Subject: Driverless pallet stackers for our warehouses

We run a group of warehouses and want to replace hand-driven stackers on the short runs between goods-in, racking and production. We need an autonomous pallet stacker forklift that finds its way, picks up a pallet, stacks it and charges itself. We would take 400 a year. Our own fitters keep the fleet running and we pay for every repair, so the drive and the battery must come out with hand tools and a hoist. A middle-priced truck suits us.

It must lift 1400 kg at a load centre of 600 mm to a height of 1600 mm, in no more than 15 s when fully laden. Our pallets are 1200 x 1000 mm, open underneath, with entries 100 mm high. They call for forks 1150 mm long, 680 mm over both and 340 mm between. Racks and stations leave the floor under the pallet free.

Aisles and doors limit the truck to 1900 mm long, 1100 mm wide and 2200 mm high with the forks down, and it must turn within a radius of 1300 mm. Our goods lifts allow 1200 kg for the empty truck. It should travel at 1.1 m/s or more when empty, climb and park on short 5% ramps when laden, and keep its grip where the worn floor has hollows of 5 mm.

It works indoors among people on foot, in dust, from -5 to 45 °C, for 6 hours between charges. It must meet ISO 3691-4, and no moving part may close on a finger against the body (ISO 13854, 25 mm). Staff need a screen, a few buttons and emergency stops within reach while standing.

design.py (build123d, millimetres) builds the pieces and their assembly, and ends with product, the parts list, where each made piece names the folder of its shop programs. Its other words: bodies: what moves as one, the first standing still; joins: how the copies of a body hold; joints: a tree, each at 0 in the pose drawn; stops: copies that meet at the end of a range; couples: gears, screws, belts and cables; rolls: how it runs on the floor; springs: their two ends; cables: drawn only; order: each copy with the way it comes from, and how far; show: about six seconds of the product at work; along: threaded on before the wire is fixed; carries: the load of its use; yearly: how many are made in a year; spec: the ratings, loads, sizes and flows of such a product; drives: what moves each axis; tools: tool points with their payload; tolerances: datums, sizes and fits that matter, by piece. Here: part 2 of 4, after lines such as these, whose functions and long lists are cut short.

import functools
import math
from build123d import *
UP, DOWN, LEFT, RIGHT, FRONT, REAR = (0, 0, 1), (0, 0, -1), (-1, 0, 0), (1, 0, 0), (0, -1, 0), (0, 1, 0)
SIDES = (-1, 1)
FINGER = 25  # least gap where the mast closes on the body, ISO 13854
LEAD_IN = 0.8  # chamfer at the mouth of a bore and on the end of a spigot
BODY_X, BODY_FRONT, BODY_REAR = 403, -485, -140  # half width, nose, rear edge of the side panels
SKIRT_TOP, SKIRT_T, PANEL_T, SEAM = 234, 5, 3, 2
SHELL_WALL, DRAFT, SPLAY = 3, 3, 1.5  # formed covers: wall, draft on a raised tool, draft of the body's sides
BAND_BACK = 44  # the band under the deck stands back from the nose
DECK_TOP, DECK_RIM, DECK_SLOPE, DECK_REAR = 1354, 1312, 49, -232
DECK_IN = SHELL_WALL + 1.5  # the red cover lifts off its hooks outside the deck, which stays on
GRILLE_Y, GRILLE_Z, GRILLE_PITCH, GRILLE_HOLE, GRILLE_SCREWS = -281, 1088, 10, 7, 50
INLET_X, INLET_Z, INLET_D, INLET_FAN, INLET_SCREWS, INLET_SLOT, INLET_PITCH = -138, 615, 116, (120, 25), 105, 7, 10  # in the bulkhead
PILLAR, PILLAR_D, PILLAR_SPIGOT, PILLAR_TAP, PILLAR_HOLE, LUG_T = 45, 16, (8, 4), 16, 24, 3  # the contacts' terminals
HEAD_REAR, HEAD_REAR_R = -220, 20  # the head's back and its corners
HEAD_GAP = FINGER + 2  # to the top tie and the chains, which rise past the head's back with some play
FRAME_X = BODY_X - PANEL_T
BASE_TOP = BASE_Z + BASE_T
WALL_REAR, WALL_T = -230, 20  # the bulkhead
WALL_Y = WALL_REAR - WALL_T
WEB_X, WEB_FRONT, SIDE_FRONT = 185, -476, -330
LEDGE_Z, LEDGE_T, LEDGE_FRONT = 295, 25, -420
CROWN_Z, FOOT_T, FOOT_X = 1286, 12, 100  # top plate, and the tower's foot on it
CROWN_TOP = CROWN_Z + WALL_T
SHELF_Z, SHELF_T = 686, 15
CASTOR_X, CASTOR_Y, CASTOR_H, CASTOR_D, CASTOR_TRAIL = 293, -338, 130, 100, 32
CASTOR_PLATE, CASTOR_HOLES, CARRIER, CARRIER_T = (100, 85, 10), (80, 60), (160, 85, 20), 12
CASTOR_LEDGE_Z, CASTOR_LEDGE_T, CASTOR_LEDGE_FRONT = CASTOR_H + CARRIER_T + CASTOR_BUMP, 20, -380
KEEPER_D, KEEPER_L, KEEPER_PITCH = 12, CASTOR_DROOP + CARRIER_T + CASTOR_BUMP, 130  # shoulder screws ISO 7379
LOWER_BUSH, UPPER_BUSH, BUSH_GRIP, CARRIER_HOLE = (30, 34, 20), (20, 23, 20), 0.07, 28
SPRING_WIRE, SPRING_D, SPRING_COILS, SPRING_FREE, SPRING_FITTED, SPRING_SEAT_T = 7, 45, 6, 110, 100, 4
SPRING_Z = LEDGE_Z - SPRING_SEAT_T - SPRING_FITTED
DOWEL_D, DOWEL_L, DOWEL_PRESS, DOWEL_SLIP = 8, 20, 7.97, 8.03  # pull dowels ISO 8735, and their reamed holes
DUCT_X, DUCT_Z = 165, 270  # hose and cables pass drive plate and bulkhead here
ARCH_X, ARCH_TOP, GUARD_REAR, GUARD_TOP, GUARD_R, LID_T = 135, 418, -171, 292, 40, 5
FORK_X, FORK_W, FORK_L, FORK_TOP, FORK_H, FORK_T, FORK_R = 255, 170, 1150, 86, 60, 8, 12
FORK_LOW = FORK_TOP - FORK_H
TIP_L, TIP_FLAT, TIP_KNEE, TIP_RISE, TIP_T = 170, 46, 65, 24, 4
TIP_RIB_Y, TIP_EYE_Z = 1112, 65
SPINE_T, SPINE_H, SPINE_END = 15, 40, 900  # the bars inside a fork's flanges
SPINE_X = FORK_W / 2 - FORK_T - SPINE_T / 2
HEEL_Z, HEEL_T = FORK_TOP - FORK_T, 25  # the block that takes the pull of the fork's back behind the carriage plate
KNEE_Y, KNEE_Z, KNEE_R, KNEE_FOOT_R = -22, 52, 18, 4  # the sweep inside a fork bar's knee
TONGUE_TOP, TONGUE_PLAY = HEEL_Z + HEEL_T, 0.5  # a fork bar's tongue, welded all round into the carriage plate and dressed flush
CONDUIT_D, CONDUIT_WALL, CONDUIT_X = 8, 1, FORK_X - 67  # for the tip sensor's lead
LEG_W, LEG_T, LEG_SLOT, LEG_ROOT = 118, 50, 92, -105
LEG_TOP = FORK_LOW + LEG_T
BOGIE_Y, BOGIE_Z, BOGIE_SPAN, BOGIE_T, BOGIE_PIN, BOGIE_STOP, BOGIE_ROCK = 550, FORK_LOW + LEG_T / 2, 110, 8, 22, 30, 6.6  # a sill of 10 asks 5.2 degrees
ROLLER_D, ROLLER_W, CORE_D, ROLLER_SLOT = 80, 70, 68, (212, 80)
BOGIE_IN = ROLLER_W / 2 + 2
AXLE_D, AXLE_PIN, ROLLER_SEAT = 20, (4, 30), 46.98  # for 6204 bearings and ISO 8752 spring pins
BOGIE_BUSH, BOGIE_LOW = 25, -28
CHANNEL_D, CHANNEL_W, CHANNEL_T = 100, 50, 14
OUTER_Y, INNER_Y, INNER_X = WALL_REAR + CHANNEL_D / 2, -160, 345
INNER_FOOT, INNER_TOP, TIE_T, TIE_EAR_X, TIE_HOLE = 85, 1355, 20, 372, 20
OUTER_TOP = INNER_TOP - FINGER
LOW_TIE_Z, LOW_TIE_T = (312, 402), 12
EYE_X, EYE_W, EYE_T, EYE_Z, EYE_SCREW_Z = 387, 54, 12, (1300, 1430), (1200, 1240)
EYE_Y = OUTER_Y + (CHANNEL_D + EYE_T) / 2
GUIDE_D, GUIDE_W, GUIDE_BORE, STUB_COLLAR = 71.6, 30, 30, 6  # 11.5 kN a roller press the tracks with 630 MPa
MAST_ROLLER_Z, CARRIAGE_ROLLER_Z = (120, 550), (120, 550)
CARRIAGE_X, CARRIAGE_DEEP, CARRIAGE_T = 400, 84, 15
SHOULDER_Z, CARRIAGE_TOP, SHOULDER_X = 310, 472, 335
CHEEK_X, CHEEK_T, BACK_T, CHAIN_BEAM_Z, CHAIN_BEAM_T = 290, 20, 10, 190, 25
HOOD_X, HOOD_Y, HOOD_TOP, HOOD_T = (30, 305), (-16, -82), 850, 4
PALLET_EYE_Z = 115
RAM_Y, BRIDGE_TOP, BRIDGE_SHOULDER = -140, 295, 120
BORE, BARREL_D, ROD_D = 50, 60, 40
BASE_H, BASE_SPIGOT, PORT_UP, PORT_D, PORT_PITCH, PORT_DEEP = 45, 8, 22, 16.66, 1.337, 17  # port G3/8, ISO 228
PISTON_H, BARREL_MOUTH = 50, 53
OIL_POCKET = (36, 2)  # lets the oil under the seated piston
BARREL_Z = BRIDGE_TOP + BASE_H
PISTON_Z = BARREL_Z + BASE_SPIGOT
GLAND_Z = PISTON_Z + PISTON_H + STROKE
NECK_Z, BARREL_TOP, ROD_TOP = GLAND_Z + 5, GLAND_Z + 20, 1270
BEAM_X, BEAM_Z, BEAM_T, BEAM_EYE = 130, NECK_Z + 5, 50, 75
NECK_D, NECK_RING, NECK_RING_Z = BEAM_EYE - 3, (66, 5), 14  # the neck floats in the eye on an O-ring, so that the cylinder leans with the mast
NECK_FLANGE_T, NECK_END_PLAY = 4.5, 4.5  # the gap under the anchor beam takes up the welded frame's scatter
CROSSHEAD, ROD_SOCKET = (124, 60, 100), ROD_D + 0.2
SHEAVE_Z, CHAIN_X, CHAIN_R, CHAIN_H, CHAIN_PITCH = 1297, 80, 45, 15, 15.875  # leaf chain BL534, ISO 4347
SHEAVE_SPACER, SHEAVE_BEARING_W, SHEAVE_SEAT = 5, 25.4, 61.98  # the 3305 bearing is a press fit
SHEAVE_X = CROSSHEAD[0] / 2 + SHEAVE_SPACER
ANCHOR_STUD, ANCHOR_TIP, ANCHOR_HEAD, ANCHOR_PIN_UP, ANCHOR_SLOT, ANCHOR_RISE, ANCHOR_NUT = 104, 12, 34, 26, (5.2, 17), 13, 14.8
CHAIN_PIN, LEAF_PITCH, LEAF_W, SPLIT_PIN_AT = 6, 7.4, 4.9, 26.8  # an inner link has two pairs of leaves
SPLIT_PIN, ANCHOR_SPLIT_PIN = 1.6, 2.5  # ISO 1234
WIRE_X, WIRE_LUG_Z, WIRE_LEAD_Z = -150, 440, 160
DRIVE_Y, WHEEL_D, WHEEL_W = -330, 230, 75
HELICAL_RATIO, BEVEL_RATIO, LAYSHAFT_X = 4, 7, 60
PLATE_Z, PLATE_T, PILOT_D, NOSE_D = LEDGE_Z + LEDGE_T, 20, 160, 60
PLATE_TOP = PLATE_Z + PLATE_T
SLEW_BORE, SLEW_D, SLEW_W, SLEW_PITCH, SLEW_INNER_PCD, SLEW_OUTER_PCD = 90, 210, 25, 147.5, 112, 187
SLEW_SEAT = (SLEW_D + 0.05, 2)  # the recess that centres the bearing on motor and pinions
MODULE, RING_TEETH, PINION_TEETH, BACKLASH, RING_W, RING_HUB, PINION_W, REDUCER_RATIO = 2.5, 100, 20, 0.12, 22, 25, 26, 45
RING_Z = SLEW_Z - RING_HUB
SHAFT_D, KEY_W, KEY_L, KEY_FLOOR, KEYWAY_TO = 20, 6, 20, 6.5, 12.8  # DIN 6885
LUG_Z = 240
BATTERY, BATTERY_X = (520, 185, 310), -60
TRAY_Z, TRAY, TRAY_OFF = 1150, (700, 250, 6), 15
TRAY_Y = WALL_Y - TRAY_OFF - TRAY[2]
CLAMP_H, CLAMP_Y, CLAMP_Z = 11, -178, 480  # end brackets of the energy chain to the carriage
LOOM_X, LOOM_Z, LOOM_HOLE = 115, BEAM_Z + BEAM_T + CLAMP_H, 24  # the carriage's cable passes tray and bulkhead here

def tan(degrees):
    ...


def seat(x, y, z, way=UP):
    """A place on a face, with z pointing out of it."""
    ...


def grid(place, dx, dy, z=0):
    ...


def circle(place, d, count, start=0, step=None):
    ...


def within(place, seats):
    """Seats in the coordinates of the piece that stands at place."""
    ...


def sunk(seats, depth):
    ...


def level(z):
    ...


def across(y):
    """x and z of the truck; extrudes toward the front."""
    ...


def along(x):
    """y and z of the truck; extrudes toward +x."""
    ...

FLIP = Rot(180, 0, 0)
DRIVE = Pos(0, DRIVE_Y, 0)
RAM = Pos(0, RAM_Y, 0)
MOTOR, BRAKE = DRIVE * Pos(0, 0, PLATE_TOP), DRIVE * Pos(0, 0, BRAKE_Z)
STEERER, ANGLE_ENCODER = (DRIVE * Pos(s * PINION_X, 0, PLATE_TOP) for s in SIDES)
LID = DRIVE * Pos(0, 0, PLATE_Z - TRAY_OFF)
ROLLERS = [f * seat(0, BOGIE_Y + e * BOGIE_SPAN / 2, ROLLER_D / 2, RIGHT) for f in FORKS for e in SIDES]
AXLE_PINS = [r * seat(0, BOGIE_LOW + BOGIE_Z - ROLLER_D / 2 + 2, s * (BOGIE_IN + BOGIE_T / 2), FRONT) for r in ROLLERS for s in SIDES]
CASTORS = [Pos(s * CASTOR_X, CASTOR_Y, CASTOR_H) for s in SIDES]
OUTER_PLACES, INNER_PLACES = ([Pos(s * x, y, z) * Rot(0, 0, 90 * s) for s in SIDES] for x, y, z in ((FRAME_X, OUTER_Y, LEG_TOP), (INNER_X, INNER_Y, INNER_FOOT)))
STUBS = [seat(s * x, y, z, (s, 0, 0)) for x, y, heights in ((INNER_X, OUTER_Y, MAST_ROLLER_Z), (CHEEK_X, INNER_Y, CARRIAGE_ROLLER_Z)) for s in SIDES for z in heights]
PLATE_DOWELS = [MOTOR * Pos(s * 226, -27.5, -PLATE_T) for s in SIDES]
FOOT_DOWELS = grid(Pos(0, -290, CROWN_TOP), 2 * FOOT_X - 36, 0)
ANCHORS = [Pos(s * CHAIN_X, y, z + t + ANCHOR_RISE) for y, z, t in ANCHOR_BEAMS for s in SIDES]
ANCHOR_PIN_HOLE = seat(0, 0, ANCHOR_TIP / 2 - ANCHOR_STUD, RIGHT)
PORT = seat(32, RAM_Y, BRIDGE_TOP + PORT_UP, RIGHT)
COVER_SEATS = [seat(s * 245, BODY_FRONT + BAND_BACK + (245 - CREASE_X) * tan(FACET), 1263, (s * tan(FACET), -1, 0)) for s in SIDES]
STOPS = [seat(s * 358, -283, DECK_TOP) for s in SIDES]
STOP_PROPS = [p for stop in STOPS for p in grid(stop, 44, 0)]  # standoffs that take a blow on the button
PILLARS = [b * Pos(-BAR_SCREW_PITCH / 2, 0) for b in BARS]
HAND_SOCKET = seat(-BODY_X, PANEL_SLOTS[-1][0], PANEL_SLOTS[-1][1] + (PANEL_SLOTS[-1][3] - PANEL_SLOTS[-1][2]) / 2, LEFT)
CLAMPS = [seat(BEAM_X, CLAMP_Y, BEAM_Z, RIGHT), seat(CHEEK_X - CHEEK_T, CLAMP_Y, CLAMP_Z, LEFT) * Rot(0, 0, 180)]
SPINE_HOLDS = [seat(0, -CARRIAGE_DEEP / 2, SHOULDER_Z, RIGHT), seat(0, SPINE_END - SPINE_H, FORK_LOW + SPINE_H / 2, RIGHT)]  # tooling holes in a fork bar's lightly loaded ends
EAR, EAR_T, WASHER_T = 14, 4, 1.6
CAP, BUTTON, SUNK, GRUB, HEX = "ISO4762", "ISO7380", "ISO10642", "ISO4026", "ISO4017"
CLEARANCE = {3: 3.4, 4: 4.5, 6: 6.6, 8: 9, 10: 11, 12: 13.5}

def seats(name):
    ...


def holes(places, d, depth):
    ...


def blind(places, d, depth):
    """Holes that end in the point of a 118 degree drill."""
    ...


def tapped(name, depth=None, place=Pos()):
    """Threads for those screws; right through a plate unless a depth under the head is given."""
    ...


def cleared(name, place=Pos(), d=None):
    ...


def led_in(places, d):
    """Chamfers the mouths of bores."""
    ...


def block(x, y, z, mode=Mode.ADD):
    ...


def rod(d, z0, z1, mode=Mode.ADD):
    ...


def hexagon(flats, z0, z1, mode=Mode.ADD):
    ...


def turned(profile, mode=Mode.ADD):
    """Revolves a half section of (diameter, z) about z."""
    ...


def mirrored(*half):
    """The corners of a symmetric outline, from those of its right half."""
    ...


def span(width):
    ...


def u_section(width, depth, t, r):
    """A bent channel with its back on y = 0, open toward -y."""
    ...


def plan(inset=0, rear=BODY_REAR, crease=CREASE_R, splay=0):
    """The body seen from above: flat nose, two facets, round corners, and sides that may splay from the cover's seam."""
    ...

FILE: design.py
def make_bulkhead():
    top, notch = DECK_TOP - SHELL_WALL - 2, FOOT_X + 2
    with BuildPart() as wall:
        with BuildSketch(across(WALL_REAR)) as outline:
            Polygon(*mirrored((ARCH_X, ARCH_TOP), (ARCH_X, BASE_TOP), (FRAME_X, BASE_TOP), (FRAME_X, CROWN_TOP), (FRAME_X - 10, CROWN_TOP + 10), (FRAME_X - 10, top), (notch, top), (notch, CROWN_TOP - 2)), align=None)
            fillet(outline.vertices().filter_by_position(Axis.Y, GUARD_TOP, ARCH_TOP + 1), 30)
            with Locations((DUCT_X, DUCT_Z + 5)):  # passes the hose's nut, and no finger beside the hose
                SlotOverall(30, 26, rotation=90, mode=Mode.SUBTRACT)
            with Locations((LOOM_X, LOOM_Z), (-DUCT_X, WIRE_LEAD_Z)):
                Circle(LOOM_HOLE / 2, mode=Mode.SUBTRACT)
            with Locations((INLET_X, INLET_Z)):
                Circle(INLET_D / 2, mode=Mode.SUBTRACT)
        extrude(amount=WALL_T)
        cleared("Anchor beam screw")
        for name in ("Power pack screw", "Battery screw", "Controller screw", "Contactor screw", "Inlet fan screw"):
            tapped(name)
        tapped("Tray screw", 40)
    return wall.part


def make_inlet_grille():
    """Lies flush in the bulkhead, where the mast's lower tie passes."""
    with BuildPart() as grille:
        with BuildSketch():
            Circle(INLET_D / 2 - 0.1)
            for row in GridLocations(0, INLET_PITCH, 1, 10):
                with Locations(row):
                    SlotCenterToCenter(2 * round(math.sqrt((INLET_D / 2 - 8) ** 2 - row.position.Y ** 2)), INLET_SLOT, mode=Mode.SUBTRACT)
        extrude(amount=PANEL_T)
    return grille.part


def make_wheel_guard():
    """Closes the bulkhead's arch, so that no hand gets from the mast to the wheel and the steering gears."""
    with BuildPart() as guard:
        with BuildSketch(Plane((0, GUARD_REAR, BASE_TOP))):
            add(u_section(2 * ARCH_X, GUARD_REAR - WALL_Y, PANEL_T, GUARD_R))
        extrude(amount=GUARD_TOP - BASE_TOP)
    return guard.part


def make_guard_lid():
    """Hangs under the drive plate, and comes out with it."""
    half, front, rear = ARCH_X - 4, 52, GUARD_REAR - 7 - DRIVE_Y
    with BuildPart() as lid:
        with BuildSketch() as outline:
            Polygon(*mirrored((half, front), (half, rear)), align=None)
            fillet(outline.vertices().group_by(Axis.Y)[-1], GUARD_R)
            Circle(SLEW_D / 2 + 3, mode=Mode.SUBTRACT)
        extrude(amount=-LID_T)
        cleared("Guard screw", LID)
    return lid.part


def make_web():
    with BuildPart() as web:
        with BuildSketch(Plane.YZ):
            Polygon((WALL_Y, BASE_TOP), (WALL_Y, LEDGE_Z), (WEB_FRONT + 40, LEDGE_Z), (WEB_FRONT, SKIRT_TOP), (WEB_FRONT, BASE_TOP), align=None)
            with Locations((-290, 200)):
                Circle(20, mode=Mode.SUBTRACT)
        extrude(amount=WALL_T / 2, both=True)
    return web.part


def make_side_plate():
    with BuildPart() as plate:
        with BuildSketch(Plane.YZ):
            Polygon((WALL_Y, BASE_TOP), (WALL_Y, CROWN_Z), (-303, CROWN_Z), (-303, 1190), (SIDE_FRONT, 1130), (SIDE_FRONT, 380), (-345, LEDGE_Z), (-345, BASE_TOP), align=None)
            with Locations((GRILLE_Y + 8, GRILLE_Z)):
                RectangleRounded(82, 68, 4, mode=Mode.SUBTRACT)
            with Locations(*[(p.position.Y, p.position.Z) for p in (*PILLARS, HAND_SOCKET)]):
                Circle(PILLAR_HOLE / 2, mode=Mode.SUBTRACT)
        extrude(amount=WALL_T / 2, both=True)
        for name in ("Panel screw", "Cover screw"):
            tapped(name, 30, Pos(FRAME_X - WALL_T / 2, 0, 0))
        tapped("Charge block screw", 35, Pos(WALL_T / 2 - FRAME_X, 0, 0))
    return plate.part


def ledge(inner, front, t):
    """A shelf between web and side plate, drawn about its middle plane so that it turns over for the other side."""
    outer = FRAME_X - WALL_T
    with BuildPart() as shelf:
        with BuildSketch():
            Polygon((inner, WALL_Y), (inner, front), (outer - 30, front), (outer, front + 30), (outer, WALL_Y), align=None)
        extrude(amount=t / 2, both=True)
    return shelf.part


def make_drive_ledge():
    place = Pos(0, 0, LEDGE_Z + LEDGE_T / 2)
    with BuildPart() as shelf:
        add(ledge(WEB_X, LEDGE_FRONT, LEDGE_T))
        tapped("Drive plate screw", 50, place)
        holes(within(place, PLATE_DOWELS), DOWEL_PRESS, LEDGE_T)
        holes([Pos(CASTOR_X, CASTOR_Y)], UPPER_BUSH[1], LEDGE_T)
    return shelf.part


def make_castor_ledge():
    with BuildPart() as shelf:
        add(ledge(WEB_X + WALL_T, CASTOR_LEDGE_FRONT, CASTOR_LEDGE_T))
        holes([Pos(CASTOR_X, CASTOR_Y)], LOWER_BUSH[1], CASTOR_LEDGE_T)
        holes(grid(Pos(CASTOR_X, CASTOR_Y), KEEPER_PITCH, 0), 10, CASTOR_LEDGE_T)
    return shelf.part


def make_castor_carrier():
    """Carries a castor on the sprung post. It meets the ledge going up, and the shoulder screws' heads going down."""
    with BuildPart() as carrier:
        with BuildSketch():
            RectangleRounded(*CARRIER)
        extrude(amount=CARRIER_T)
        Hole(CARRIER_HOLE / 2)
        holes(grid(Pos(), KEEPER_PITCH, 0), KEEPER_D + 1, CARRIER_T)
        tapped("Castor screw", place=CASTORS[0])
    return carrier.part


POST_SHOULDER, POST_END = SPRING_Z - SPRING_SEAT_T - CASTOR_H, LEDGE_Z + LEDGE_T + 3 - CASTOR_H
CASTOR_POST_SECTION = [(0, 2), (CARRIER_HOLE - 8, 2), (CARRIER_HOLE - 0.2, 6), (CARRIER_HOLE - 0.2, CARRIER_T), (LOWER_BUSH[0] - 0.04, CARRIER_T),
                       (LOWER_BUSH[0] - 0.04, POST_SHOULDER - 1.5), (LOWER_BUSH[0] - 1, POST_SHOULDER), (UPPER_BUSH[0] - 0.04, POST_SHOULDER),
                       (UPPER_BUSH[0] - 0.04, POST_END - 2), (UPPER_BUSH[0] - 2, POST_END), (0, POST_END)]  # the bevel at its foot takes the weld
SPRING_BORE = SPRING_D - 2 * SPRING_WIRE
SPRING_SEAT_SECTION = [(UPPER_BUSH[0] + 0.5, 0), (SPRING_D + 3, 0), (SPRING_D + 3, SPRING_SEAT_T), (SPRING_BORE - 1, SPRING_SEAT_T), (SPRING_BORE - 1, 11),
                       (SPRING_BORE - 3, 12), (UPPER_BUSH[0] + 0.5, 12)]


def make_castor_post():
    return revolved(CASTOR_POST_SECTION)


def make_spring_seat():
    return revolved(SPRING_SEAT_SECTION)


def make_castor_spring():
    return make_ring(SPRING_BORE, SPRING_D, SPRING_FITTED)


def make_skirt_post():
    with BuildPart() as post:
        block((WEB_X - 45, WEB_X), span(10), (BASE_TOP, 200))
        tapped("Skirt screw", place=Pos(0, BODY_FRONT + PANEL_T + 5, 0))
    return post.part


def make_steering_stop():
    with BuildPart() as stop:
        Box(55, 30, WALL_T, align=(Align.CENTER, Align.MAX, Align.MIN))
    return stop.part


def make_battery_shelf():
    left, right, front = WALL_T - FRAME_X, BATTERY_X + BATTERY[0] / 2, WALL_Y - BATTERY[1]
    with BuildPart() as shelf:
        with BuildSketch(level(SHELF_Z)):
            Polygon((left, WALL_Y), (left, -300), (left + 60, -300), (left + 60, front), (right, front), (right, WALL_Y), align=None)
        extrude(amount=SHELF_T)
    return shelf.part


def make_shelf_gusset():
    with BuildPart() as gusset:
        with BuildSketch(Plane.YZ):
            Polygon((0, 0), (-170, 0), (-170, -15), (-15, -90), (0, -90), align=None)
        extrude(amount=SHELF_T / 2, both=True)
    return gusset.part


def make_top_plate():
    with BuildPart() as plate:
        with BuildSketch(level(CROWN_Z)):
            with Locations((0, BAND_BACK)):
                add(plan(DECK_IN + 7, WALL_Y - BAND_BACK))
            with Locations((0, WALL_Y)):  # the tower's harness
                RectangleRounded(84, 84, 10, mode=Mode.SUBTRACT)
        extrude(amount=WALL_T)
        holes(STOPS, 22, 70)  # the stop buttons' plugs drop through, and are joined under the plate
        holes(FOOT_DOWELS, DOWEL_PRESS, WALL_T)
        holes(STOP_PROPS, 6, 70)
        tapped("Tower screw")
        tapped("Deck screw", 70)
    return plate.part


def make_cover_tab():
    with BuildPart() as tab:
        block(span(40), (-15, CROWN_Z - COVER_SEATS[0].position.Z), (-15, 0))
        Hole(3)
    return tab.part


def make_electronics_tray():
    with BuildPart() as tray:
        with BuildSketch(across(TRAY_Y)):
            with Locations((0, TRAY_Z)):
                RectangleRounded(*TRAY[:2], 6)
            with Locations((LOOM_X, LOOM_Z)):
                Circle(LOOM_HOLE / 2, mode=Mode.SUBTRACT)
        extrude(amount=-TRAY[2])
        cleared("Anchor beam screw", d=22)  # these screws come out through the tray
        cleared("Tray screw")
        tapped("Unit screw")
        tapped("Board screw")
    return tray.part


def make_cylinder_bridge():
    half = FORK_X - LEG_W / 2
    with BuildPart() as bridge:
        with BuildSketch(Plane.XZ):
            Polygon(*mirrored((half, FORK_LOW), (half, BRIDGE_SHOULDER), (55, BRIDGE_SHOULDER), (45, BRIDGE_TOP)), align=None)  # the chain beam's ears pass beside the column
        extrude(amount=LEG_T / 2, both=True)
        blind([Pos(0, 0, BRIDGE_TOP)], 25, 18)
        tapped("Height encoder screw", 14, RAM)
    return bridge.part


# ---- Legs, bogies, load rollers

def make_leg():
    """Drawn about its middle plane, so that it turns over for the other side."""
    half, root, end = LEG_W / 2, FRAME_X - FORK_X, BOGIE_Y + 95
    with BuildPart() as leg:
        with BuildSketch() as outline:
            Polygon((-half, WALL_REAR), (root, WALL_REAR), (root, LEG_ROOT), (half, LEG_ROOT), (half, end), (-half, end), align=None)
            fillet(outline.vertices().sort_by_distance((half, LEG_ROOT, 0))[0], 18)
            with Locations((0, end)):
                RectangleRounded(LEG_SLOT, 400, 10, mode=Mode.SUBTRACT)
        extrude(amount=LEG_T / 2, both=True)
        holes([seat(0, BOGIE_Y, 0, RIGHT)], BOGIE_PIN, LEG_W)
        holes([seat(0, BOGIE_Y + BOGIE_STOP, 0, RIGHT)], DOWEL_PRESS, LEG_W)
        holes([Pos((LEG_W + LEG_SLOT) / 4, BOGIE_Y, LEG_T / 2), Pos(-(LEG_W + LEG_SLOT) / 4, BOGIE_Y, -LEG_T / 2)], 6, LEG_T / 2)
    return leg.part


def make_bogie_plate():
    drop = ROLLER_D / 2 - BOGIE_Z
    with BuildPart() as plate:
        with BuildSketch() as outline:
            Polygon(*mirrored((74, BOGIE_LOW), (74, 4), (30, 23)), align=None)
            fillet(outline.vertices(), 12)
        extrude(amount=BOGIE_T / 2, both=True)
        Hole(BOGIE_BUSH / 2)
        led_in([Pos(0, 0, BOGIE_T / 2)], BOGIE_BUSH)
        holes(grid(Pos(0, drop, 0), BOGIE_SPAN, 0), AXLE_D, BOGIE_T)
        holes(grid(seat(0, drop, 0, FRONT), BOGIE_SPAN, 0), *AXLE_PIN)
        holes(grid(Pos(), 2 * BOGIE_STOP, 0), 15, BOGIE_T)  # the stop pin's room
    return plate.part


def both_ends(*half):
    """The half section of a piece that is alike at both ends, from that of its upper end."""
    return [*((d, -z) for d, z in reversed(half)), *half]


BOGIE_PIN_SECTION = both_ends((BOGIE_PIN - 0.04, LEG_W / 2 - 1), (BOGIE_PIN - 2, LEG_W / 2), (0, LEG_W / 2))
AXLE_SECTION = both_ends((AXLE_D - 0.03, BOGIE_IN + BOGIE_T - LEAD_IN), (AXLE_D - 2 * LEAD_IN, BOGIE_IN + BOGIE_T), (0, BOGIE_IN + BOGIE_T))


def revolved(section):
    with BuildPart() as piece:
        turned(section)
    return piece.part


def make_bogie_pin():
    return revolved(BOGIE_PIN_SECTION)


def make_roller_axle():
    """Slides out once its two spring pins are driven through."""
    with BuildPart() as axle:
        turned(AXLE_SECTION)
        holes(within(ROLLERS[0], AXLE_PINS[:2]), *AXLE_PIN)
    return axle.part


# ---- Mast

def channel(length):
    """Mast section, the back of its web on y = 0, open toward +y."""
    with BuildPart() as bar:
        block(span(CHANNEL_D), (0, CHANNEL_W), (0, length))
        block(span(CHANNEL_D - 2 * CHANNEL_T), (CHANNEL_T, CHANNEL_W), (0, length), Mode.SUBTRACT)
    return bar.part


def make_outer_channel():
    with BuildPart() as bar:
        add(channel(OUTER_TOP - LEG_TOP))
        tapped("Skirt screw", place=OUTER_PLACES[1])
        tapped("Charge block screw", place=OUTER_PLACES[0])
        for place in OUTER_PLACES:
            tapped("Eye screw", EYE_T + 10.5, place)
    return bar.part


def make_right_inner_channel():
    with BuildPart() as bar:
        add(channel(INNER_TOP - INNER_FOOT))
        holes(within(INNER_PLACES[1], STUBS[:4]), 25, CHANNEL_T + 1)
    return bar.part


def make_left_inner_channel():
    with BuildPart() as bar:
        add(make_right_inner_channel())
        mirror(about=Plane.YZ, mode=Mode.REPLACE)
    return bar.part


def make_lifting_eye():
    """Its tail is screwed to the outer channel, and welded along both edges."""
    (low, top), foot = EYE_Z, EYE_SCREW_Z[0] - 20
    with BuildPart() as eye:
        with BuildSketch(Plane.XZ):
            with Locations((0, (low + top) / 2)):
                SlotOverall(top - low, EYE_W, rotation=90)
            with Locations((0, foot)):
                Rectangle(2 * (FRAME_X - EYE_X), OUTER_TOP - foot, align=(Align.CENTER, Align.MIN))
            with Locations((0, top - 33)):
                SlotOverall(40, 28, rotation=90, mode=Mode.SUBTRACT)
        extrude(amount=EYE_T / 2, both=True)
        cleared("Eye screw", Pos(EYE_X, EYE_Y))
    return eye.part


def make_top_tie():
    """Joins the inner channels, and is cut back to pass a finger clear of the head. Its ears take slings, and stay a finger from deck, outer channels and lifting eyes."""
    gap = FINGER + 2  # to the lifting eyes, which it passes with some play
    rear, front, back = INNER_Y + CHANNEL_D / 2, WALL_REAR + FINGER, OUTER_Y + CHANNEL_D / 2 - gap
    side, ear = EYE_X - EYE_W / 2 - gap, back - front
    with BuildPart() as tie:
        with BuildSketch(level(INNER_TOP)):
            Polygon(*mirrored((230, HEAD_REAR + HEAD_GAP), (290, front), (TIE_EAR_X, front), (TIE_EAR_X, back), (side, back), (side, rear)), align=None)
            with Locations(*[(s * TIE_EAR_X, front + ear / 2) for s in SIDES]):
                Circle(ear / 2)
                Circle(TIE_HOLE / 2, mode=Mode.SUBTRACT)
        extrude(amount=TIE_T)
    return tie.part


def make_lower_tie():
    with BuildPart() as tie:
        block(span(2 * INNER_X - 20), (INNER_Y - CHANNEL_D / 2 - LOW_TIE_T, INNER_Y - CHANNEL_D / 2), LOW_TIE_Z)
    return tie.part


def make_crosshead():
    with BuildPart() as head:
        block(span(CROSSHEAD[0]), span(CROSSHEAD[1]), (-CROSSHEAD[2], 0))
        holes([seat(0, 0, SHEAVE_Z - INNER_TOP, RIGHT)], 25, CROSSHEAD[0])
        rod(ROD_SOCKET, -CROSSHEAD[2], ROD_TOP - INNER_TOP, Mode.SUBTRACT)
        led_in([seat(0, 0, -CROSSHEAD[2], DOWN)], ROD_SOCKET)
        tapped("Crosshead set screw", 14, RAM * Pos(0, 0, INNER_TOP))
    return head.part


STUB_END = STUB_COLLAR + GUIDE_W
STUB_SECTION = [(12, -13), (23, -13), (24.8, -12), (24.8, 0), (40, 0), (40, STUB_COLLAR), (GUIDE_BORE - 0.01, STUB_COLLAR), (GUIDE_BORE - 0.01, STUB_END - 1),
                (GUIDE_BORE - 2, STUB_END), (12, STUB_END)]
PAD_SECTION = [(0, -10), (11, -10), (12.04, -9), (12.04, 0), (38, 0), (38, 3.5), (36, 4.5), (0, 4.5)]
CLIP_X = SHEAVE_X + SHEAVE_BEARING_W  # grooves for DIN 471 25 x 1.2
SHEAVE_PIN_SECTION = both_ends((24.99, CLIP_X), (23.9, CLIP_X), (23.9, CLIP_X + 1.3), (24.99, CLIP_X + 1.3), (24.99, 97), (23, 98), (0, 98))
SHEAVE_ROOT = 2 * CHAIN_R - CHAIN_H
SHEAVE_SECTION = [(55, -4), (87, -4), (89, -3), (89, 2), (SHEAVE_ROOT, 2), (SHEAVE_ROOT, 24), (89, 24), (89, 27), (63, 27), (SHEAVE_SEAT, 26.5),
                  (SHEAVE_SEAT, 0), (55, 0)]  # the shoulder is caught between bearing and crosshead


def make_roller_stub():
    return revolved(STUB_SECTION)


def make_thrust_pad():
    """Keeps the guide roller on its stub, and takes side loads on the channel's web. Its head is faced at assembly to leave 0.5 of play."""
    return revolved(PAD_SECTION)


def make_sheave_pin():
    return revolved(SHEAVE_PIN_SECTION)


def make_sheave():
    return revolved(SHEAVE_SECTION)


# ---- Lift cylinder and chain anchors

POCKET_FLOOR = BASE_H + BASE_SPIGOT - OIL_POCKET[1]
BASE_SECTION = [(0, -15), (23, -15), (24.8, -14), (24.8, 0), (40, 0), (40, 1), (69, 1), (69, BASE_H), (BORE - 0.3, BASE_H), (BORE - 0.3, BASE_H + BASE_SPIGOT - 1), (BORE - 2, BASE_H + BASE_SPIGOT),
                (OIL_POCKET[0], BASE_H + BASE_SPIGOT), (OIL_POCKET[0], POCKET_FLOOR), (10, POCKET_FLOOR), (10, PORT_UP - 6.2), (0, PORT_UP - 8)]  # it rocks on its narrow foot
NECK_GROOVE = [(d, NECK_RING_Z + z) for d, z in both_ends((BEAM_EYE - 1.7 * NECK_RING[1], 3.3), (NECK_D, 3.3))]
NECK_SHOULDER = BEAM_Z - NECK_END_PLAY - NECK_Z
NECK_FOOT = NECK_SHOULDER - NECK_FLANGE_T
NECK_SECTION = [(60.3, NECK_FOOT), (84, NECK_FOOT), (84, NECK_SHOULDER), (NECK_D, NECK_SHOULDER), *NECK_GROOVE,
                (NECK_D, 44), (NECK_D - 2, 45), (60, 45), (60, 20), (60.3, 20)]  # M60 x 2 above the barrel's socket
GLAND_SECTION = [(ROD_D + 0.1, 1), (ROD_D + 2, 0), (48, 0), (BORE - 0.4, 1), (BORE - 0.4, 26), (57, 26), (60, 27.5), (60, 45), (57, 45), (57, 50), (69, 50), (69, 69), (67, 70),
                 (48, 70), (48, 65), (ROD_D + 0.1, 65)]
PISTON_SECTION = [(0, 0), (47.5, 0), (BORE - 0.5, 1), (BORE - 0.5, 6), (40, 6), (40, 14), (BORE - 0.5, 14), (BORE - 0.5, 24), (47, 24), (47, 39), (BORE - 0.5, 39), (BORE - 0.5, PISTON_H),
                  (16.4, PISTON_H), (16.4, PISTON_H + 5), (20, PISTON_H + 5), (20, PISTON_H + 23), (16, PISTON_H + 25), (0, PISTON_H + 25)]
ROD_L = ROD_TOP - PISTON_Z - PISTON_H
ROD_TAPER = [(ROD_D, ROD_L - 2), (ROD_D - 0.9, ROD_L)]  # opens the wiper's lip
THREAD_END = ANCHOR_TIP - ANCHOR_STUD
ANCHOR_SECTION = [(0, -ANCHOR_STUD), (ANCHOR_TIP - 2, -ANCHOR_STUD), (ANCHOR_TIP, 1 - ANCHOR_STUD), (ANCHOR_TIP, THREAD_END), (16, THREAD_END + 2), (16, -4), (13.2, -4), (13.2, 0),
                  (24, 0), (24, ANCHOR_HEAD - 1), (22, ANCHOR_HEAD), (0, ANCHOR_HEAD)]


def make_cylinder_base():
    with BuildPart() as base:
        turned(BASE_SECTION)
        with Locations(*within(RAM * Pos(0, 0, BRIDGE_TOP), [PORT])):
            rod(25, 0, 5, Mode.SUBTRACT)  # spot face for the seal
            rod(PORT_D, -PORT_DEEP, 0, Mode.SUBTRACT)
            rod(8.5, -PORT.position.X, 0, Mode.SUBTRACT)
    return base.part


def make_cylinder_barrel():
    with BuildPart() as barrel:
        rod(BARREL_D, 0, BARREL_TOP - BARREL_Z)
        with Locations((0, 0, BARREL_TOP - BARREL_Z)):  # with a lead-in for the seal
            CounterSinkHole(BORE / 2, BARREL_MOUTH / 2, counter_sink_angle=90)
        holes([seat(0, -BARREL_D / 2, GLAND_Z - BARREL_Z - 6, FRONT)], 3, 8)  # the rod side breathes here
    return barrel.part


def make_cylinder_neck():
    return revolved(NECK_SECTION)


def make_cylinder_gland():
    with BuildPart() as gland:
        turned(GLAND_SECTION)
        blind(grid(Pos(0, 0, 70), 58, 0), 5, 6)  # for a pin spanner
    return gland.part


def make_piston():
    return revolved(PISTON_SECTION)


def make_piston_rod():
    with BuildPart() as bar:
        turned([(0, 0), (ROD_D, 0), *ROD_TAPER, (0, ROD_L)])
        Hole(10, 32)
    return bar.part


def make_anchor_beam():
    """Holds the fixed ends of the chains, and steadies the cylinder's neck."""
    with BuildPart() as beam:
        with BuildSketch():
            Polygon(*mirrored((BEAM_X, WALL_REAR - RAM_Y), (BEAM_X, -20), (50, -10), (50, 41), (40, 51)), align=None)
        extrude(amount=BEAM_T)
        Hole(BEAM_EYE / 2)
        led_in([FLIP], BEAM_EYE)
        holes(grid(Pos(0, -CHAIN_R, 0), 2 * CHAIN_X, 0), 17, BEAM_T)
        tapped("Anchor beam screw", 45, RAM * Pos(0, 0, BEAM_Z))
        tapped("Clamp screw", 16, RAM * Pos(0, 0, BEAM_Z))
    return beam.part


def make_chain_anchor():
    with BuildPart() as anchor:
        turned(ANCHOR_SECTION)
        with GridLocations(LEAF_PITCH, 0, 2, 1):
            block(span(ANCHOR_SLOT[0]), span(30), (ANCHOR_HEAD - ANCHOR_SLOT[1], ANCHOR_HEAD), Mode.SUBTRACT)
        holes([seat(0, 0, ANCHOR_PIN_UP, RIGHT)], CHAIN_PIN, 15)
        holes([ANCHOR_PIN_HOLE], ANCHOR_SPLIT_PIN, ANCHOR_TIP)
    return anchor.part


# ---- Carriage and forks

def carriage_outline(inset=0):
    slant = math.degrees(math.atan2(CARRIAGE_X - SHOULDER_X, CARRIAGE_TOP - SHOULDER_Z))
    x = CARRIAGE_X - inset
    with BuildSketch(mode=Mode.PRIVATE) as outline:
        Polygon(*mirrored((x, FORK_LOW), (x, SHOULDER_Z - inset * tan(slant / 2)), (SHOULDER_X - inset * tan(45 - slant / 2), CARRIAGE_TOP - inset)), align=None)
        fillet(outline.vertices().sort_by(Axis.Y)[2:], FORK_R + FORK_T - inset)
    return outline.sketch


def make_carriage_plate():
    with BuildPart() as plate:
        with BuildSketch(across(0)):
            add(carriage_outline())
            half, slot, top = FORK_W / 2 - FORK_T, SPINE_X - SPINE_T / 2 - TONGUE_PLAY, TONGUE_TOP + TONGUE_PLAY
            with Locations(*[(s * FORK_X, 0) for s in SIDES]):  # legs, fork bars and the tip sensors' leads pass here
                Polygon(*mirrored((half, 0), (half, top), (slot, top), (slot, HEEL_Z)), align=None, mode=Mode.SUBTRACT)
            with Locations((0, PALLET_EYE_Z)):
                RectangleRounded(84, 46, 10, mode=Mode.SUBTRACT)
        extrude(amount=CARRIAGE_T)
        tapped("Pallet sensor screw")
    return plate.part


def make_carriage_rim():
    with BuildPart() as rim:
        with BuildSketch(across(-CARRIAGE_T)):
            add(carriage_outline())
            add(carriage_outline(FORK_T), mode=Mode.SUBTRACT)
        extrude(amount=CARRIAGE_DEEP - CARRIAGE_T)
        with BuildSketch(Plane((130, -50, CARRIAGE_TOP))):  # leads to the sensor hood
            SlotOverall(80, 30)
        extrude(amount=-FORK_T, mode=Mode.SUBTRACT)
    return rim.part

def make_carriage_cheek():
    rear, top, back = INNER_Y - 36, CARRIAGE_TOP - FORK_T, -CARRIAGE_DEEP - 6
    low, high = CARRIAGE_ROLLER_Z[0] - 34, CARRIAGE_ROLLER_Z[1] + 34
    with BuildPart() as cheek:
        with BuildSketch(Plane.YZ):
            Polygon((-CARRIAGE_T, HEEL_Z + HEEL_T), (-CARRIAGE_T, top), (back, top), (INNER_Y + 30, high), (rear, high), (rear, low), (INNER_Y + 30, low), (back, HEEL_Z + HEEL_T), align=None)
        extrude(amount=CHEEK_T / 2, both=True)
        holes([seat(0, INNER_Y, z, RIGHT) for z in CARRIAGE_ROLLER_Z], 25, CHEEK_T)
        tapped("Clamp screw", 30, Pos(CHEEK_X - CHEEK_T / 2, 0))
    return cheek.part


def make_carriage_back():
    with BuildPart() as back:
        block(span(2 * (CHEEK_X - CHEEK_T)), (-CARRIAGE_DEEP, BACK_T - CARRIAGE_DEEP), (360, CARRIAGE_TOP - FORK_T))
    return back.part


def make_chain_beam():
    half, back, y = FORK_X - SPINE_X - SPINE_T / 2, BACK_T - CARRIAGE_DEEP, RAM_Y + CHAIN_R
    with BuildPart() as beam:
        with BuildSketch(level(CHAIN_BEAM_Z)):
            Polygon(*mirrored((CHAIN_X - 38, back), (CHAIN_X - 16, y - 17), (CHAIN_X + 16, y - 17), (CHAIN_X + 38, back), (half, back), (half, -CARRIAGE_T)), align=None)
        extrude(amount=CHAIN_BEAM_T)
        holes(ANCHORS[2:], 17, 60)
        holes(grid(Pos(0, -44, CHAIN_BEAM_Z), 270, 0), 22, 30)  # sensor leads
    return beam.part


def make_wire_lug():
    with BuildPart() as lug:
        block(span(30), (-12, -CARRIAGE_DEEP - RAM_Y), (0, 6))
        Hole(3.3)
    return lug.part


def make_fork():
    with BuildPart() as fork:
        with BuildSketch(Plane.XZ):
            with Locations((0, FORK_TOP)):
                add(u_section(FORK_W, FORK_H, FORK_T, FORK_R))
        extrude(amount=TIP_L - FORK_L)
        with BuildSketch(Plane((0, BOGIE_Y, FORK_TOP))):
            SlotOverall(*ROLLER_SLOT, rotation=90)
        extrude(amount=-FORK_T, mode=Mode.SUBTRACT)
        with BuildSketch(Plane.YZ):  # weld slots to the bars inside
            with Locations((120, FORK_LOW)):
                SlotOverall(54, 28, rotation=90)
        extrude(amount=FORK_W, both=True, mode=Mode.SUBTRACT)
    return fork.part


def make_fork_bar():
    """Stiffens a flange of the fork, and carries its moment up behind the carriage plate. Its knee sweeps into a tongue that meets the fork's back."""
    back, top = BACK_T - CARRIAGE_DEEP, FORK_LOW + SPINE_H
    with BuildPart() as bar:
        with BuildSketch(Plane.YZ) as outline:
            Polygon((-CARRIAGE_DEEP, FORK_LOW), (SPINE_END, FORK_LOW), (SPINE_END, top), (0, top), (KNEE_Y, KNEE_Z), (KNEE_Y, HEEL_Z), (0, HEEL_Z), (0, TONGUE_TOP),
                    (-CARRIAGE_T, TONGUE_TOP), (-CARRIAGE_T, 445), (back, 445), (back, CHAIN_BEAM_Z), (-CARRIAGE_DEEP, TONGUE_TOP), align=None)
            for z, radius in ((HEEL_Z, KNEE_R), (KNEE_Z, KNEE_FOOT_R)):  # the tip sensor's lead leaves through the knee
                fillet(outline.vertices().sort_by_distance((KNEE_Y, z))[0], radius)
        extrude(amount=SPINE_T / 2, both=True)
        holes(SPINE_HOLDS, CLEARANCE[6], SPINE_T)
    return bar.part


def make_heel_block():
    """Continues the fork's back behind the carriage plate, from bar to bar."""
    with BuildPart() as heel:
        block(span(2 * SPINE_X - SPINE_T), (BACK_T - CARRIAGE_DEEP, -CARRIAGE_T), (HEEL_Z, HEEL_Z + HEEL_T))
    return heel.part


def make_fork_conduit():
    with BuildPart() as tube:
        rod(CONDUIT_D, 0, SPINE_END)
        Hole(CONDUIT_D / 2 - CONDUIT_WALL)
    return tube.part


def tip_outline(inset=0):
    slant = math.degrees(math.atan2(FORK_W / 2 - TIP_FLAT, TIP_L - TIP_KNEE))
    x = FORK_W / 2 - inset
    with BuildSketch(mode=Mode.PRIVATE) as outline:
        Polygon(*mirrored((x, 0), (x, TIP_KNEE - inset * tan(slant / 2)), (TIP_FLAT - inset * tan(45 - slant / 2), TIP_L - inset)), align=None)
        fillet(outline.vertices().group_by(Axis.Y)[1], 280 - inset)
        fillet(outline.vertices().group_by(Axis.Y)[-1], 44 - inset)
    return outline.sketch


def make_tip_plate():
    with BuildPart() as plate:
        with BuildSketch(level(FORK_TOP - FORK_T)):
            add(tip_outline())
        extrude(amount=FORK_T)
    return plate.part


def make_tip_band():
    with BuildPart() as band:
        with BuildSketch(level(FORK_LOW)):
            add(tip_outline())
            add(tip_outline(TIP_T), mode=Mode.SUBTRACT)
        extrude(amount=FORK_H - FORK_T)
        with BuildSketch(Plane.YZ):  # the lower edge rises toward the nose
            Polygon((0, FORK_LOW), (TIP_L, FORK_LOW), (TIP_L, FORK_LOW + TIP_RISE), (TIP_L - 30, FORK_LOW + TIP_RISE), align=None)
        extrude(amount=FORK_W, both=True, mode=Mode.SUBTRACT)
        holes([seat(0, TIP_L, TIP_EYE_Z, REAR)], 13, 2 * TIP_T)
    return band.part


def make_tip_rib():
    with BuildPart() as rib:
        block(span(50), (-14, FORK_TOP - FORK_T - TIP_EYE_Z), (-TIP_T, 0))
        Hole(6.25)
    return rib.part


def make_sensor_hood():
    with BuildPart() as hood:
        with BuildSketch(Plane((sum(HOOD_X) / 2, HOOD_Y[0], CARRIAGE_TOP))):
            add(u_section(HOOD_X[1] - HOOD_X[0], HOOD_Y[0] - HOOD_Y[1], HOOD_T, HOOD_T))
        extrude(amount=HOOD_TOP - HOOD_T - CARRIAGE_TOP)
        tapped("Node screw")
    return hood.part


def make_hood_cap():
    with BuildPart() as cap:
        with BuildSketch(Plane((sum(HOOD_X) / 2, sum(HOOD_Y) / 2, HOOD_TOP))):
            RectangleRounded(HOOD_X[1] - HOOD_X[0], HOOD_Y[0] - HOOD_Y[1], 2 * HOOD_T)
        extrude(amount=-HOOD_T)
    return cap.part


# ---- Drive and steering

def make_drive_plate():
    rear = WALL_Y - 3 - DRIVE_Y
    with BuildPart() as plate:
        with BuildSketch():
            Polygon(*mirrored((130, -112), (230, -90), (248, -72), (248, rear)), align=None)
            Circle(SLEW_D / 2)
            with Locations(*[(s * DUCT_X, rear) for s in SIDES]):
                RectangleRounded(64, 54, 10, mode=Mode.SUBTRACT)
        extrude(amount=-PLATE_T)
        Hole(PILOT_D / 2)
        rod(SLEW_SEAT[0], -PLATE_T, SLEW_SEAT[1] - PLATE_T, Mode.SUBTRACT)
        holes(within(MOTOR, [STEERER, ANGLE_ENCODER]), NOSE_D, PLATE_T)
        led_in([Pos()], PILOT_D)
        led_in(within(MOTOR, [STEERER, ANGLE_ENCODER]), NOSE_D)
        led_in([seat(0, 0, -PLATE_T, DOWN)], SLEW_SEAT[0])
        holes(within(MOTOR, PLATE_DOWELS), DOWEL_SLIP, PLATE_T)
        cleared("Drive plate screw", MOTOR)
        for name in ("Slewing screw", "Motor screw", "Flange screw"):
            tapped(name, place=MOTOR)
        tapped("Guard screw", 45, MOTOR)
    return plate.part


def gear_outline(teeth):
    """Involute teeth of 20 degrees, the first on +x."""
    pitch, pressure = MODULE * teeth / 2, math.radians(20)
    base, tip, root = pitch * math.cos(pressure), pitch + MODULE, pitch - 1.25 * MODULE
    start = max(base, root)

    def point(r, tooth, side):
        roll = math.acos(min(base / r, 1))
        half = (math.pi * MODULE / 2 - BACKLASH) / (2 * pitch) + math.tan(pressure) - pressure - math.tan(roll) + roll
        angle = 2 * math.pi * tooth / teeth + side * half
        return Vector(r * math.cos(angle), r * math.sin(angle))

    edges = []
    for k in range(teeth):
        for side in SIDES:
            edges.append(Edge.make_three_point_arc(*(point(r, k, side) for r in (start, (start + tip) / 2, tip))))
            if root < start:
                edges.append(Edge.make_line(point(root, k, side), point(start, k, side)))
        edges += [Edge.make_line(point(tip, k, -1), point(tip, k, 1)), Edge.make_line(point(root, k, 1), point(root, k + 1, -1))]
    return Face(Wire(edges))


RING_D, PINION_D = MODULE * (RING_TEETH + 2), MODULE * (PINION_TEETH + 2)
RING_SECTION = [(141, 0), (RING_D, 0), (RING_D, RING_W), (136, RING_W), (136, RING_HUB), (SLEW_BORE - 0.03, RING_HUB), (SLEW_BORE - 0.03, RING_HUB + 4), (SLEW_BORE - 2, RING_HUB + 5),
                (50, RING_HUB + 5), (50, 10), (140, 10), (140, 0.5)]  # the recess centres the gearbox and takes the screw heads
PINION_SECTION = [(SHAFT_D + 1, 0), (PINION_D, 0), (PINION_D, PINION_W), (SHAFT_D + 1, PINION_W), (SHAFT_D, PINION_W - 0.5), (SHAFT_D, 0.5)]


def make_ring_gear():
    with BuildPart() as gear:
        turned([(d + 1 if d == RING_D else d, z) for d, z in RING_SECTION])
        extrude(gear_outline(RING_TEETH), 2 * RING_W, UP, mode=Mode.INTERSECT)
        cleared("Ring gear screw", DRIVE * Pos(0, 0, RING_Z))
        tapped("Gearbox screw", place=DRIVE * Pos(0, 0, RING_Z))
    return gear.part


def make_pinion():
    with BuildPart() as gear:
        turned([(d + 1 if d == PINION_D else d, z) for d, z in PINION_SECTION])
        extrude(gear_outline(PINION_TEETH), PINION_W, UP, mode=Mode.INTERSECT)
        block((0, KEYWAY_TO), span(KEY_W), (0, PINION_W), Mode.SUBTRACT)
    return gear.part


# ---- Bought parts

def make_screw(standard, d, length):
    key = {3: 2.5, 4: 3, 6: 5, 8: 6, 10: 8, 12: 10}[d]
    with BuildPart() as screw:
        shank = [(0, -length), (d - 1, -length), (d, 0.5 - length)]
        if standard == CAP:
            head = {3: 5.5, 4: 7, 6: 10, 8: 13, 10: 16, 12: 18}[d]
            turned([*shank, (d, 0), (head, 0), (head, 0.9 * d), (0.89 * head, d), (0, d)])
            hexagon(key, 0.45 * d, d, Mode.SUBTRACT)
        elif standard == BUTTON:
            head, high = {4: 7.6, 6: 10.5, 8: 14}[d], 0.55 * d
            turned([*shank, (d, 0), (head, 0), (head, 0.15 * high), (0.9 * head, 0.4 * high), (0.5 * head, high), (0, high)])
            hexagon({4: 2.5, 6: 4, 8: 5}[d], 0.3 * high, high, Mode.SUBTRACT)
        elif standard == HEX:
            turned([*shank, (d, 0), (0, 0)])
            hexagon({8: 13}[d], 0, {8: 5.3}[d])
        elif standard == SUNK:
            turned([*shank, (d, -0.62 * d), (2.24 * d, 0), (0, 0)])
            hexagon(key - 1, -0.4 * d, 0, Mode.SUBTRACT)
        else:
            turned([*shank, (d, 0), (0, 0)])
            hexagon(d / 2, -d / 2, 0, Mode.SUBTRACT)
    return screw.part


def make_ring(bore, d, width):
    """Washer, shim, bush, gasket, insert or bearing ring, standing on z = 0."""
    return revolved([(bore, 0), (d, 0), (d, width), (bore, width)])


def make_nut(d, flats, height):
    with BuildPart() as nut:
        hexagon(flats, 0, height)
        Hole(d / 2)
    return nut.part


def make_circlip(groove, band, lug, gap):
    inner, eye = groove / 2, gap / 2 + 2
    with BuildPart() as clip:
        with BuildSketch() as flat:
            with Locations((0, 0.2 * band)):
                Circle(inner + 0.8 * band)
            with Locations(*[(s * eye, -0.6 * inner) for s in SIDES]):
                Rectangle(4, inner + lug, align=(Align.CENTER, Align.MAX))
            Circle(inner + lug, mode=Mode.INTERSECT)
            Circle(inner, mode=Mode.SUBTRACT)
            Rectangle(gap, groove, align=(Align.CENTER, Align.MAX), mode=Mode.SUBTRACT)
            fillet(flat.vertices(), 0.15 * band)
            with Locations(*[(s * eye, -math.sqrt((inner + lug - 2) ** 2 - eye ** 2)) for s in SIDES]):
                Circle(1, mode=Mode.SUBTRACT)
        extrude(amount=1.2)
    return clip.part


def make_piston_seal():
    """A U-cup with its lips toward the oil, drawn free: barrel and groove squeeze them."""
    return revolved([(39.4, 0), (43, 0), (45, 3.5), (47, 0), (BORE + 1, 0), (BORE + 1, 1.5), (BORE - 0.1, 4.5), (BORE - 0.1, 7), (40, 7), (40, 4.5), (39.4, 1.5)])


def make_grommet(bore, hole, t):
    """For a sheet from z = 0 to t; it is pushed in from below."""
    return revolved([(bore, -2), (hole + 3, -2), (hole + 5, 0), (hole, 0), (hole, t), (hole + 1.5, t), (hole - 1, t + 2), (bore, t + 2)])


def make_guide_band():
    with BuildPart() as band:
        add(make_ring(47, BORE - 0.05, 14.8))
        block((0, BORE), span(3), (0, 15), Mode.SUBTRACT)
    return band.part


def make_dowel(d, length):
    return revolved([(0, 0), (d - 1, 0), (d, 0.8), (d, length - 0.8), (d - 1, length), (0, length)])


def make_pull_dowel():
    with BuildPart() as dowel:
        add(make_dowel(DOWEL_D, DOWEL_L))
        blind([Pos(0, 0, DOWEL_L)], 5, 8)
    return dowel.part


def make_spring_pin():
    d, length = AXLE_PIN
    with BuildPart() as pin:
        turned([(0.6 * d, 0), (0.8 * d, 0), (d, -0.75), (d, 0.75 - length), (0.8 * d, -length), (0.6 * d, -length)])
        block((0, d), span(0.5), (-length, 0), Mode.SUBTRACT)
    return pin.part


def make_shoulder_screw():
    """The shoulder's end on z = 0."""
    with BuildPart() as screw:
        turned([(0, -16), (8.2, -16), (10, -15.1), (10, -3), (7.9, -3), (7.9, 0), (KEEPER_D, 0), (KEEPER_D, KEEPER_L), (18, KEEPER_L), (18, KEEPER_L + 8), (0, KEEPER_L + 8)])
        hexagon(6, KEEPER_L + 3, KEEPER_L + 8, Mode.SUBTRACT)
    return screw.part


def make_o_ring(bore, cord):
    with BuildPart() as ring:
        Torus((bore + cord) / 2, cord / 2)
    return ring.part


def make_standoff(d, flats, length, stud, deep):
    """Its top on z = 0."""
    with BuildPart() as post:
        hexagon(flats, -length, 0)
        rod(d, -length - stud, -length)
        Hole(d / 2, deep)
    return post.part


def make_cable_lug():
    with BuildPart() as lug:
        rod(PILLAR_D, 0, LUG_T)
        block((-14, 0), span(PILLAR_D), (0, LUG_T))
        with Locations(seat(0, 0, 4.8, LEFT)):
            rod(9, 12, 30)
        Hole(4.2)
    return lug.part


def make_cable_clamp():
    """The energy chain hangs from its lower end; the cable passes along y."""
    with BuildPart() as clamp:
        block(span(26), (0, 18), (0, CLAMP_H + 9))
        block(span(26), (0, 42), (0, EAR_T))
        holes([seat(0, 0, CLAMP_H, REAR)], 7, 20)
        cleared("Clamp screw", CLAMPS[0])
    return clamp.part


def make_hand_socket():
    with BuildPart() as socket:
        turned([(0, -15), (16, -15), (16, 0), (20, 0), (20, 4), (12, 4), (12, -5), (8, -5), (8, 2), (0, 2)])
        block(span(1.5), (3, 5), (-5, 2), Mode.SUBTRACT)  # its keyway
    return socket.part


def make_key():
    """As it lies in a shaft along z."""
    with BuildPart() as key:
        with BuildSketch(along(KEY_FLOOR)):
            SlotOverall(KEY_L, KEY_W, rotation=90)
        extrude(amount=KEY_W)
    return key.part


def make_roller_core():
    return revolved(both_ends((CORE_D, ROLLER_W / 2), (48, ROLLER_W / 2), (ROLLER_SEAT, ROLLER_W / 2 - 0.5), (ROLLER_SEAT, ROLLER_W / 2 - 14), (41, ROLLER_W / 2 - 14)))


def make_roller_tread():
    return revolved(both_ends((ROLLER_D, ROLLER_W / 2 - 2), (ROLLER_D - 4, ROLLER_W / 2), (CORE_D, ROLLER_W / 2)))


def make_castor_plate():
    with BuildPart() as plate:
        with BuildSketch():
            RectangleRounded(*CASTOR_PLATE)
        extrude(amount=-6)
        rod(70, -14, -6)
        holes(grid(Pos(), *CASTOR_HOLES), CLEARANCE[8], 8)
        turned([(0, -14), (20.2, -14), (20.2, -8), (40.2, -8), (40.2, 0), (0, 0)], Mode.SUBTRACT)
    return plate.part


def make_castor_fork():
    axle = CASTOR_D / 2 - CASTOR_H
    with BuildPart() as fork:
        with BuildSketch(Plane.YZ) as legs:
            Polygon((-22, -20), (CASTOR_TRAIL - 12, axle - 14), (CASTOR_TRAIL + 16, axle - 14), (CASTOR_TRAIL + 8, -20), align=None)
            fillet(legs.vertices().group_by(Axis.Y)[0], 10)
        extrude(amount=27, both=True)
        block(span(44), span(120), (-CASTOR_H, -25), Mode.SUBTRACT)
        turned([(0, -24), (70, -24), (70, -14), (20, -14), (20, -7.9), (40, -7.9), (40, -2), (0, -2)])
        with Locations(seat(0, CASTOR_TRAIL, axle, RIGHT)):
            rod(15, -30, 30)
    return fork.part


def make_castor_wheel():
    return revolved(both_ends((CASTOR_D, 17), (CASTOR_D - 6, 20), (36, 20), (36, 21.8), (15.1, 21.8)))


def make_slewing_outer_ring():
    mid = SLEW_W / 2
    with BuildPart() as ring:
        turned([(SLEW_PITCH + 0.5, 0), (SLEW_D, 0), (SLEW_D, SLEW_W - 0.3), (SLEW_D - 0.6, SLEW_W), (SLEW_PITCH + 0.5, SLEW_W),
                (SLEW_PITCH + 0.5, mid + 7), (SLEW_PITCH + 14.5, mid), (SLEW_PITCH + 0.5, mid - 7)])
        with Locations(*circle(FLIP, SLEW_OUTER_PCD, 12, 15)):
            CounterBoreHole(4.5, 7, 8.6)
    return ring.part


def make_slewing_inner_ring():
    mid = SLEW_W / 2
    with BuildPart() as ring:  # the crossed rollers are drawn as one ridge
        turned([(SLEW_BORE, 0), (SLEW_PITCH - 0.5, 0), (SLEW_PITCH - 0.5, mid - 7), (SLEW_PITCH, mid - 7), (SLEW_PITCH + 14, mid), (SLEW_PITCH, mid + 7),
                (SLEW_PITCH - 0.5, mid + 7), (SLEW_PITCH - 0.5, SLEW_W), (SLEW_BORE, SLEW_W)])
        holes(circle(Pos(), SLEW_INNER_PCD, 12), 8, SLEW_W)
    return ring.part


def make_gearbox_housing():
    """Helical stage over the wheel, bevel stage beside it, in one oil bath; origin on the floor."""
    with BuildPart() as housing:
        with BuildSketch(Plane((76, 0, WHEEL_D / 2))):
            RectangleRounded(68, 116, 20)
        extrude(amount=WHEEL_D / 2 + 10)
        with BuildSketch(Plane((28, 0, WHEEL_D + 4))):
            SlotOverall(174, 122)
        extrude(amount=RING_Z - WHEEL_D - 10)
        rod(235, RING_Z - 12, RING_Z)
        turned([(129, RING_Z), (139.95, RING_Z), (139.95, RING_Z + 4.5), (139, RING_Z + 5), (129, RING_Z + 5)])
        block(span(20), (50, 150), (LUG_Z, LUG_Z + 15))  # meets the steering stops
        with Locations(seat(0, 0, WHEEL_D / 2, RIGHT)):
            rod(168, 42, 108)
            rod(150, 108, 114)
            rod(60, 114, 119)
            with PolarLocations(66, 8):
                rod(12, 114, 119)
            rod(40.1, 40, 112, Mode.SUBTRACT)
            rod(148, 49, 88.2, Mode.SUBTRACT)
        rod(30.1, LUG_Z, RING_Z, Mode.SUBTRACT)
        with Locations((LAYSHAFT_X, 0, 0)):
            rod(100, LUG_Z, LUG_Z + 20, Mode.SUBTRACT)
            rod(21.1, WHEEL_D / 2 + 60, LUG_Z + 26, Mode.SUBTRACT)
        holes(within(DRIVE, sunk(seats("Gearbox screw"), 6)), CLEARANCE[10], 6)
    return housing.part


def make_gearbox_input():
    """The gears of the bought gearbox are drawn at their pitch surfaces: 24 to 96, then 20 to 140."""
    with BuildPart() as shaft:
        rod(23.8, LUG_Z, LUG_Z + 20)
        rod(30, LUG_Z + 20, PLATE_TOP - 18)
        rod(SHAFT_D, PLATE_TOP - 52, PLATE_TOP, Mode.SUBTRACT)
        led_in([Pos(0, 0, PLATE_TOP - 18)], SHAFT_D)
        block((0, KEYWAY_TO), span(KEY_W), (PLATE_TOP - 52, PLATE_TOP), Mode.SUBTRACT)
    return shaft.part


def make_gearbox_layshaft():
    axle = WHEEL_D / 2
    return revolved([(0, axle + 49), (13.8, axle + 49), (19.8, axle + 70), (19.8, axle + 75), (21, axle + 75), (21, LUG_Z + 0.2), (95.8, LUG_Z + 0.2),
                     (95.8, LUG_Z + 19.8), (21, LUG_Z + 19.8), (21, LUG_Z + 25.8), (0, LUG_Z + 25.8)])
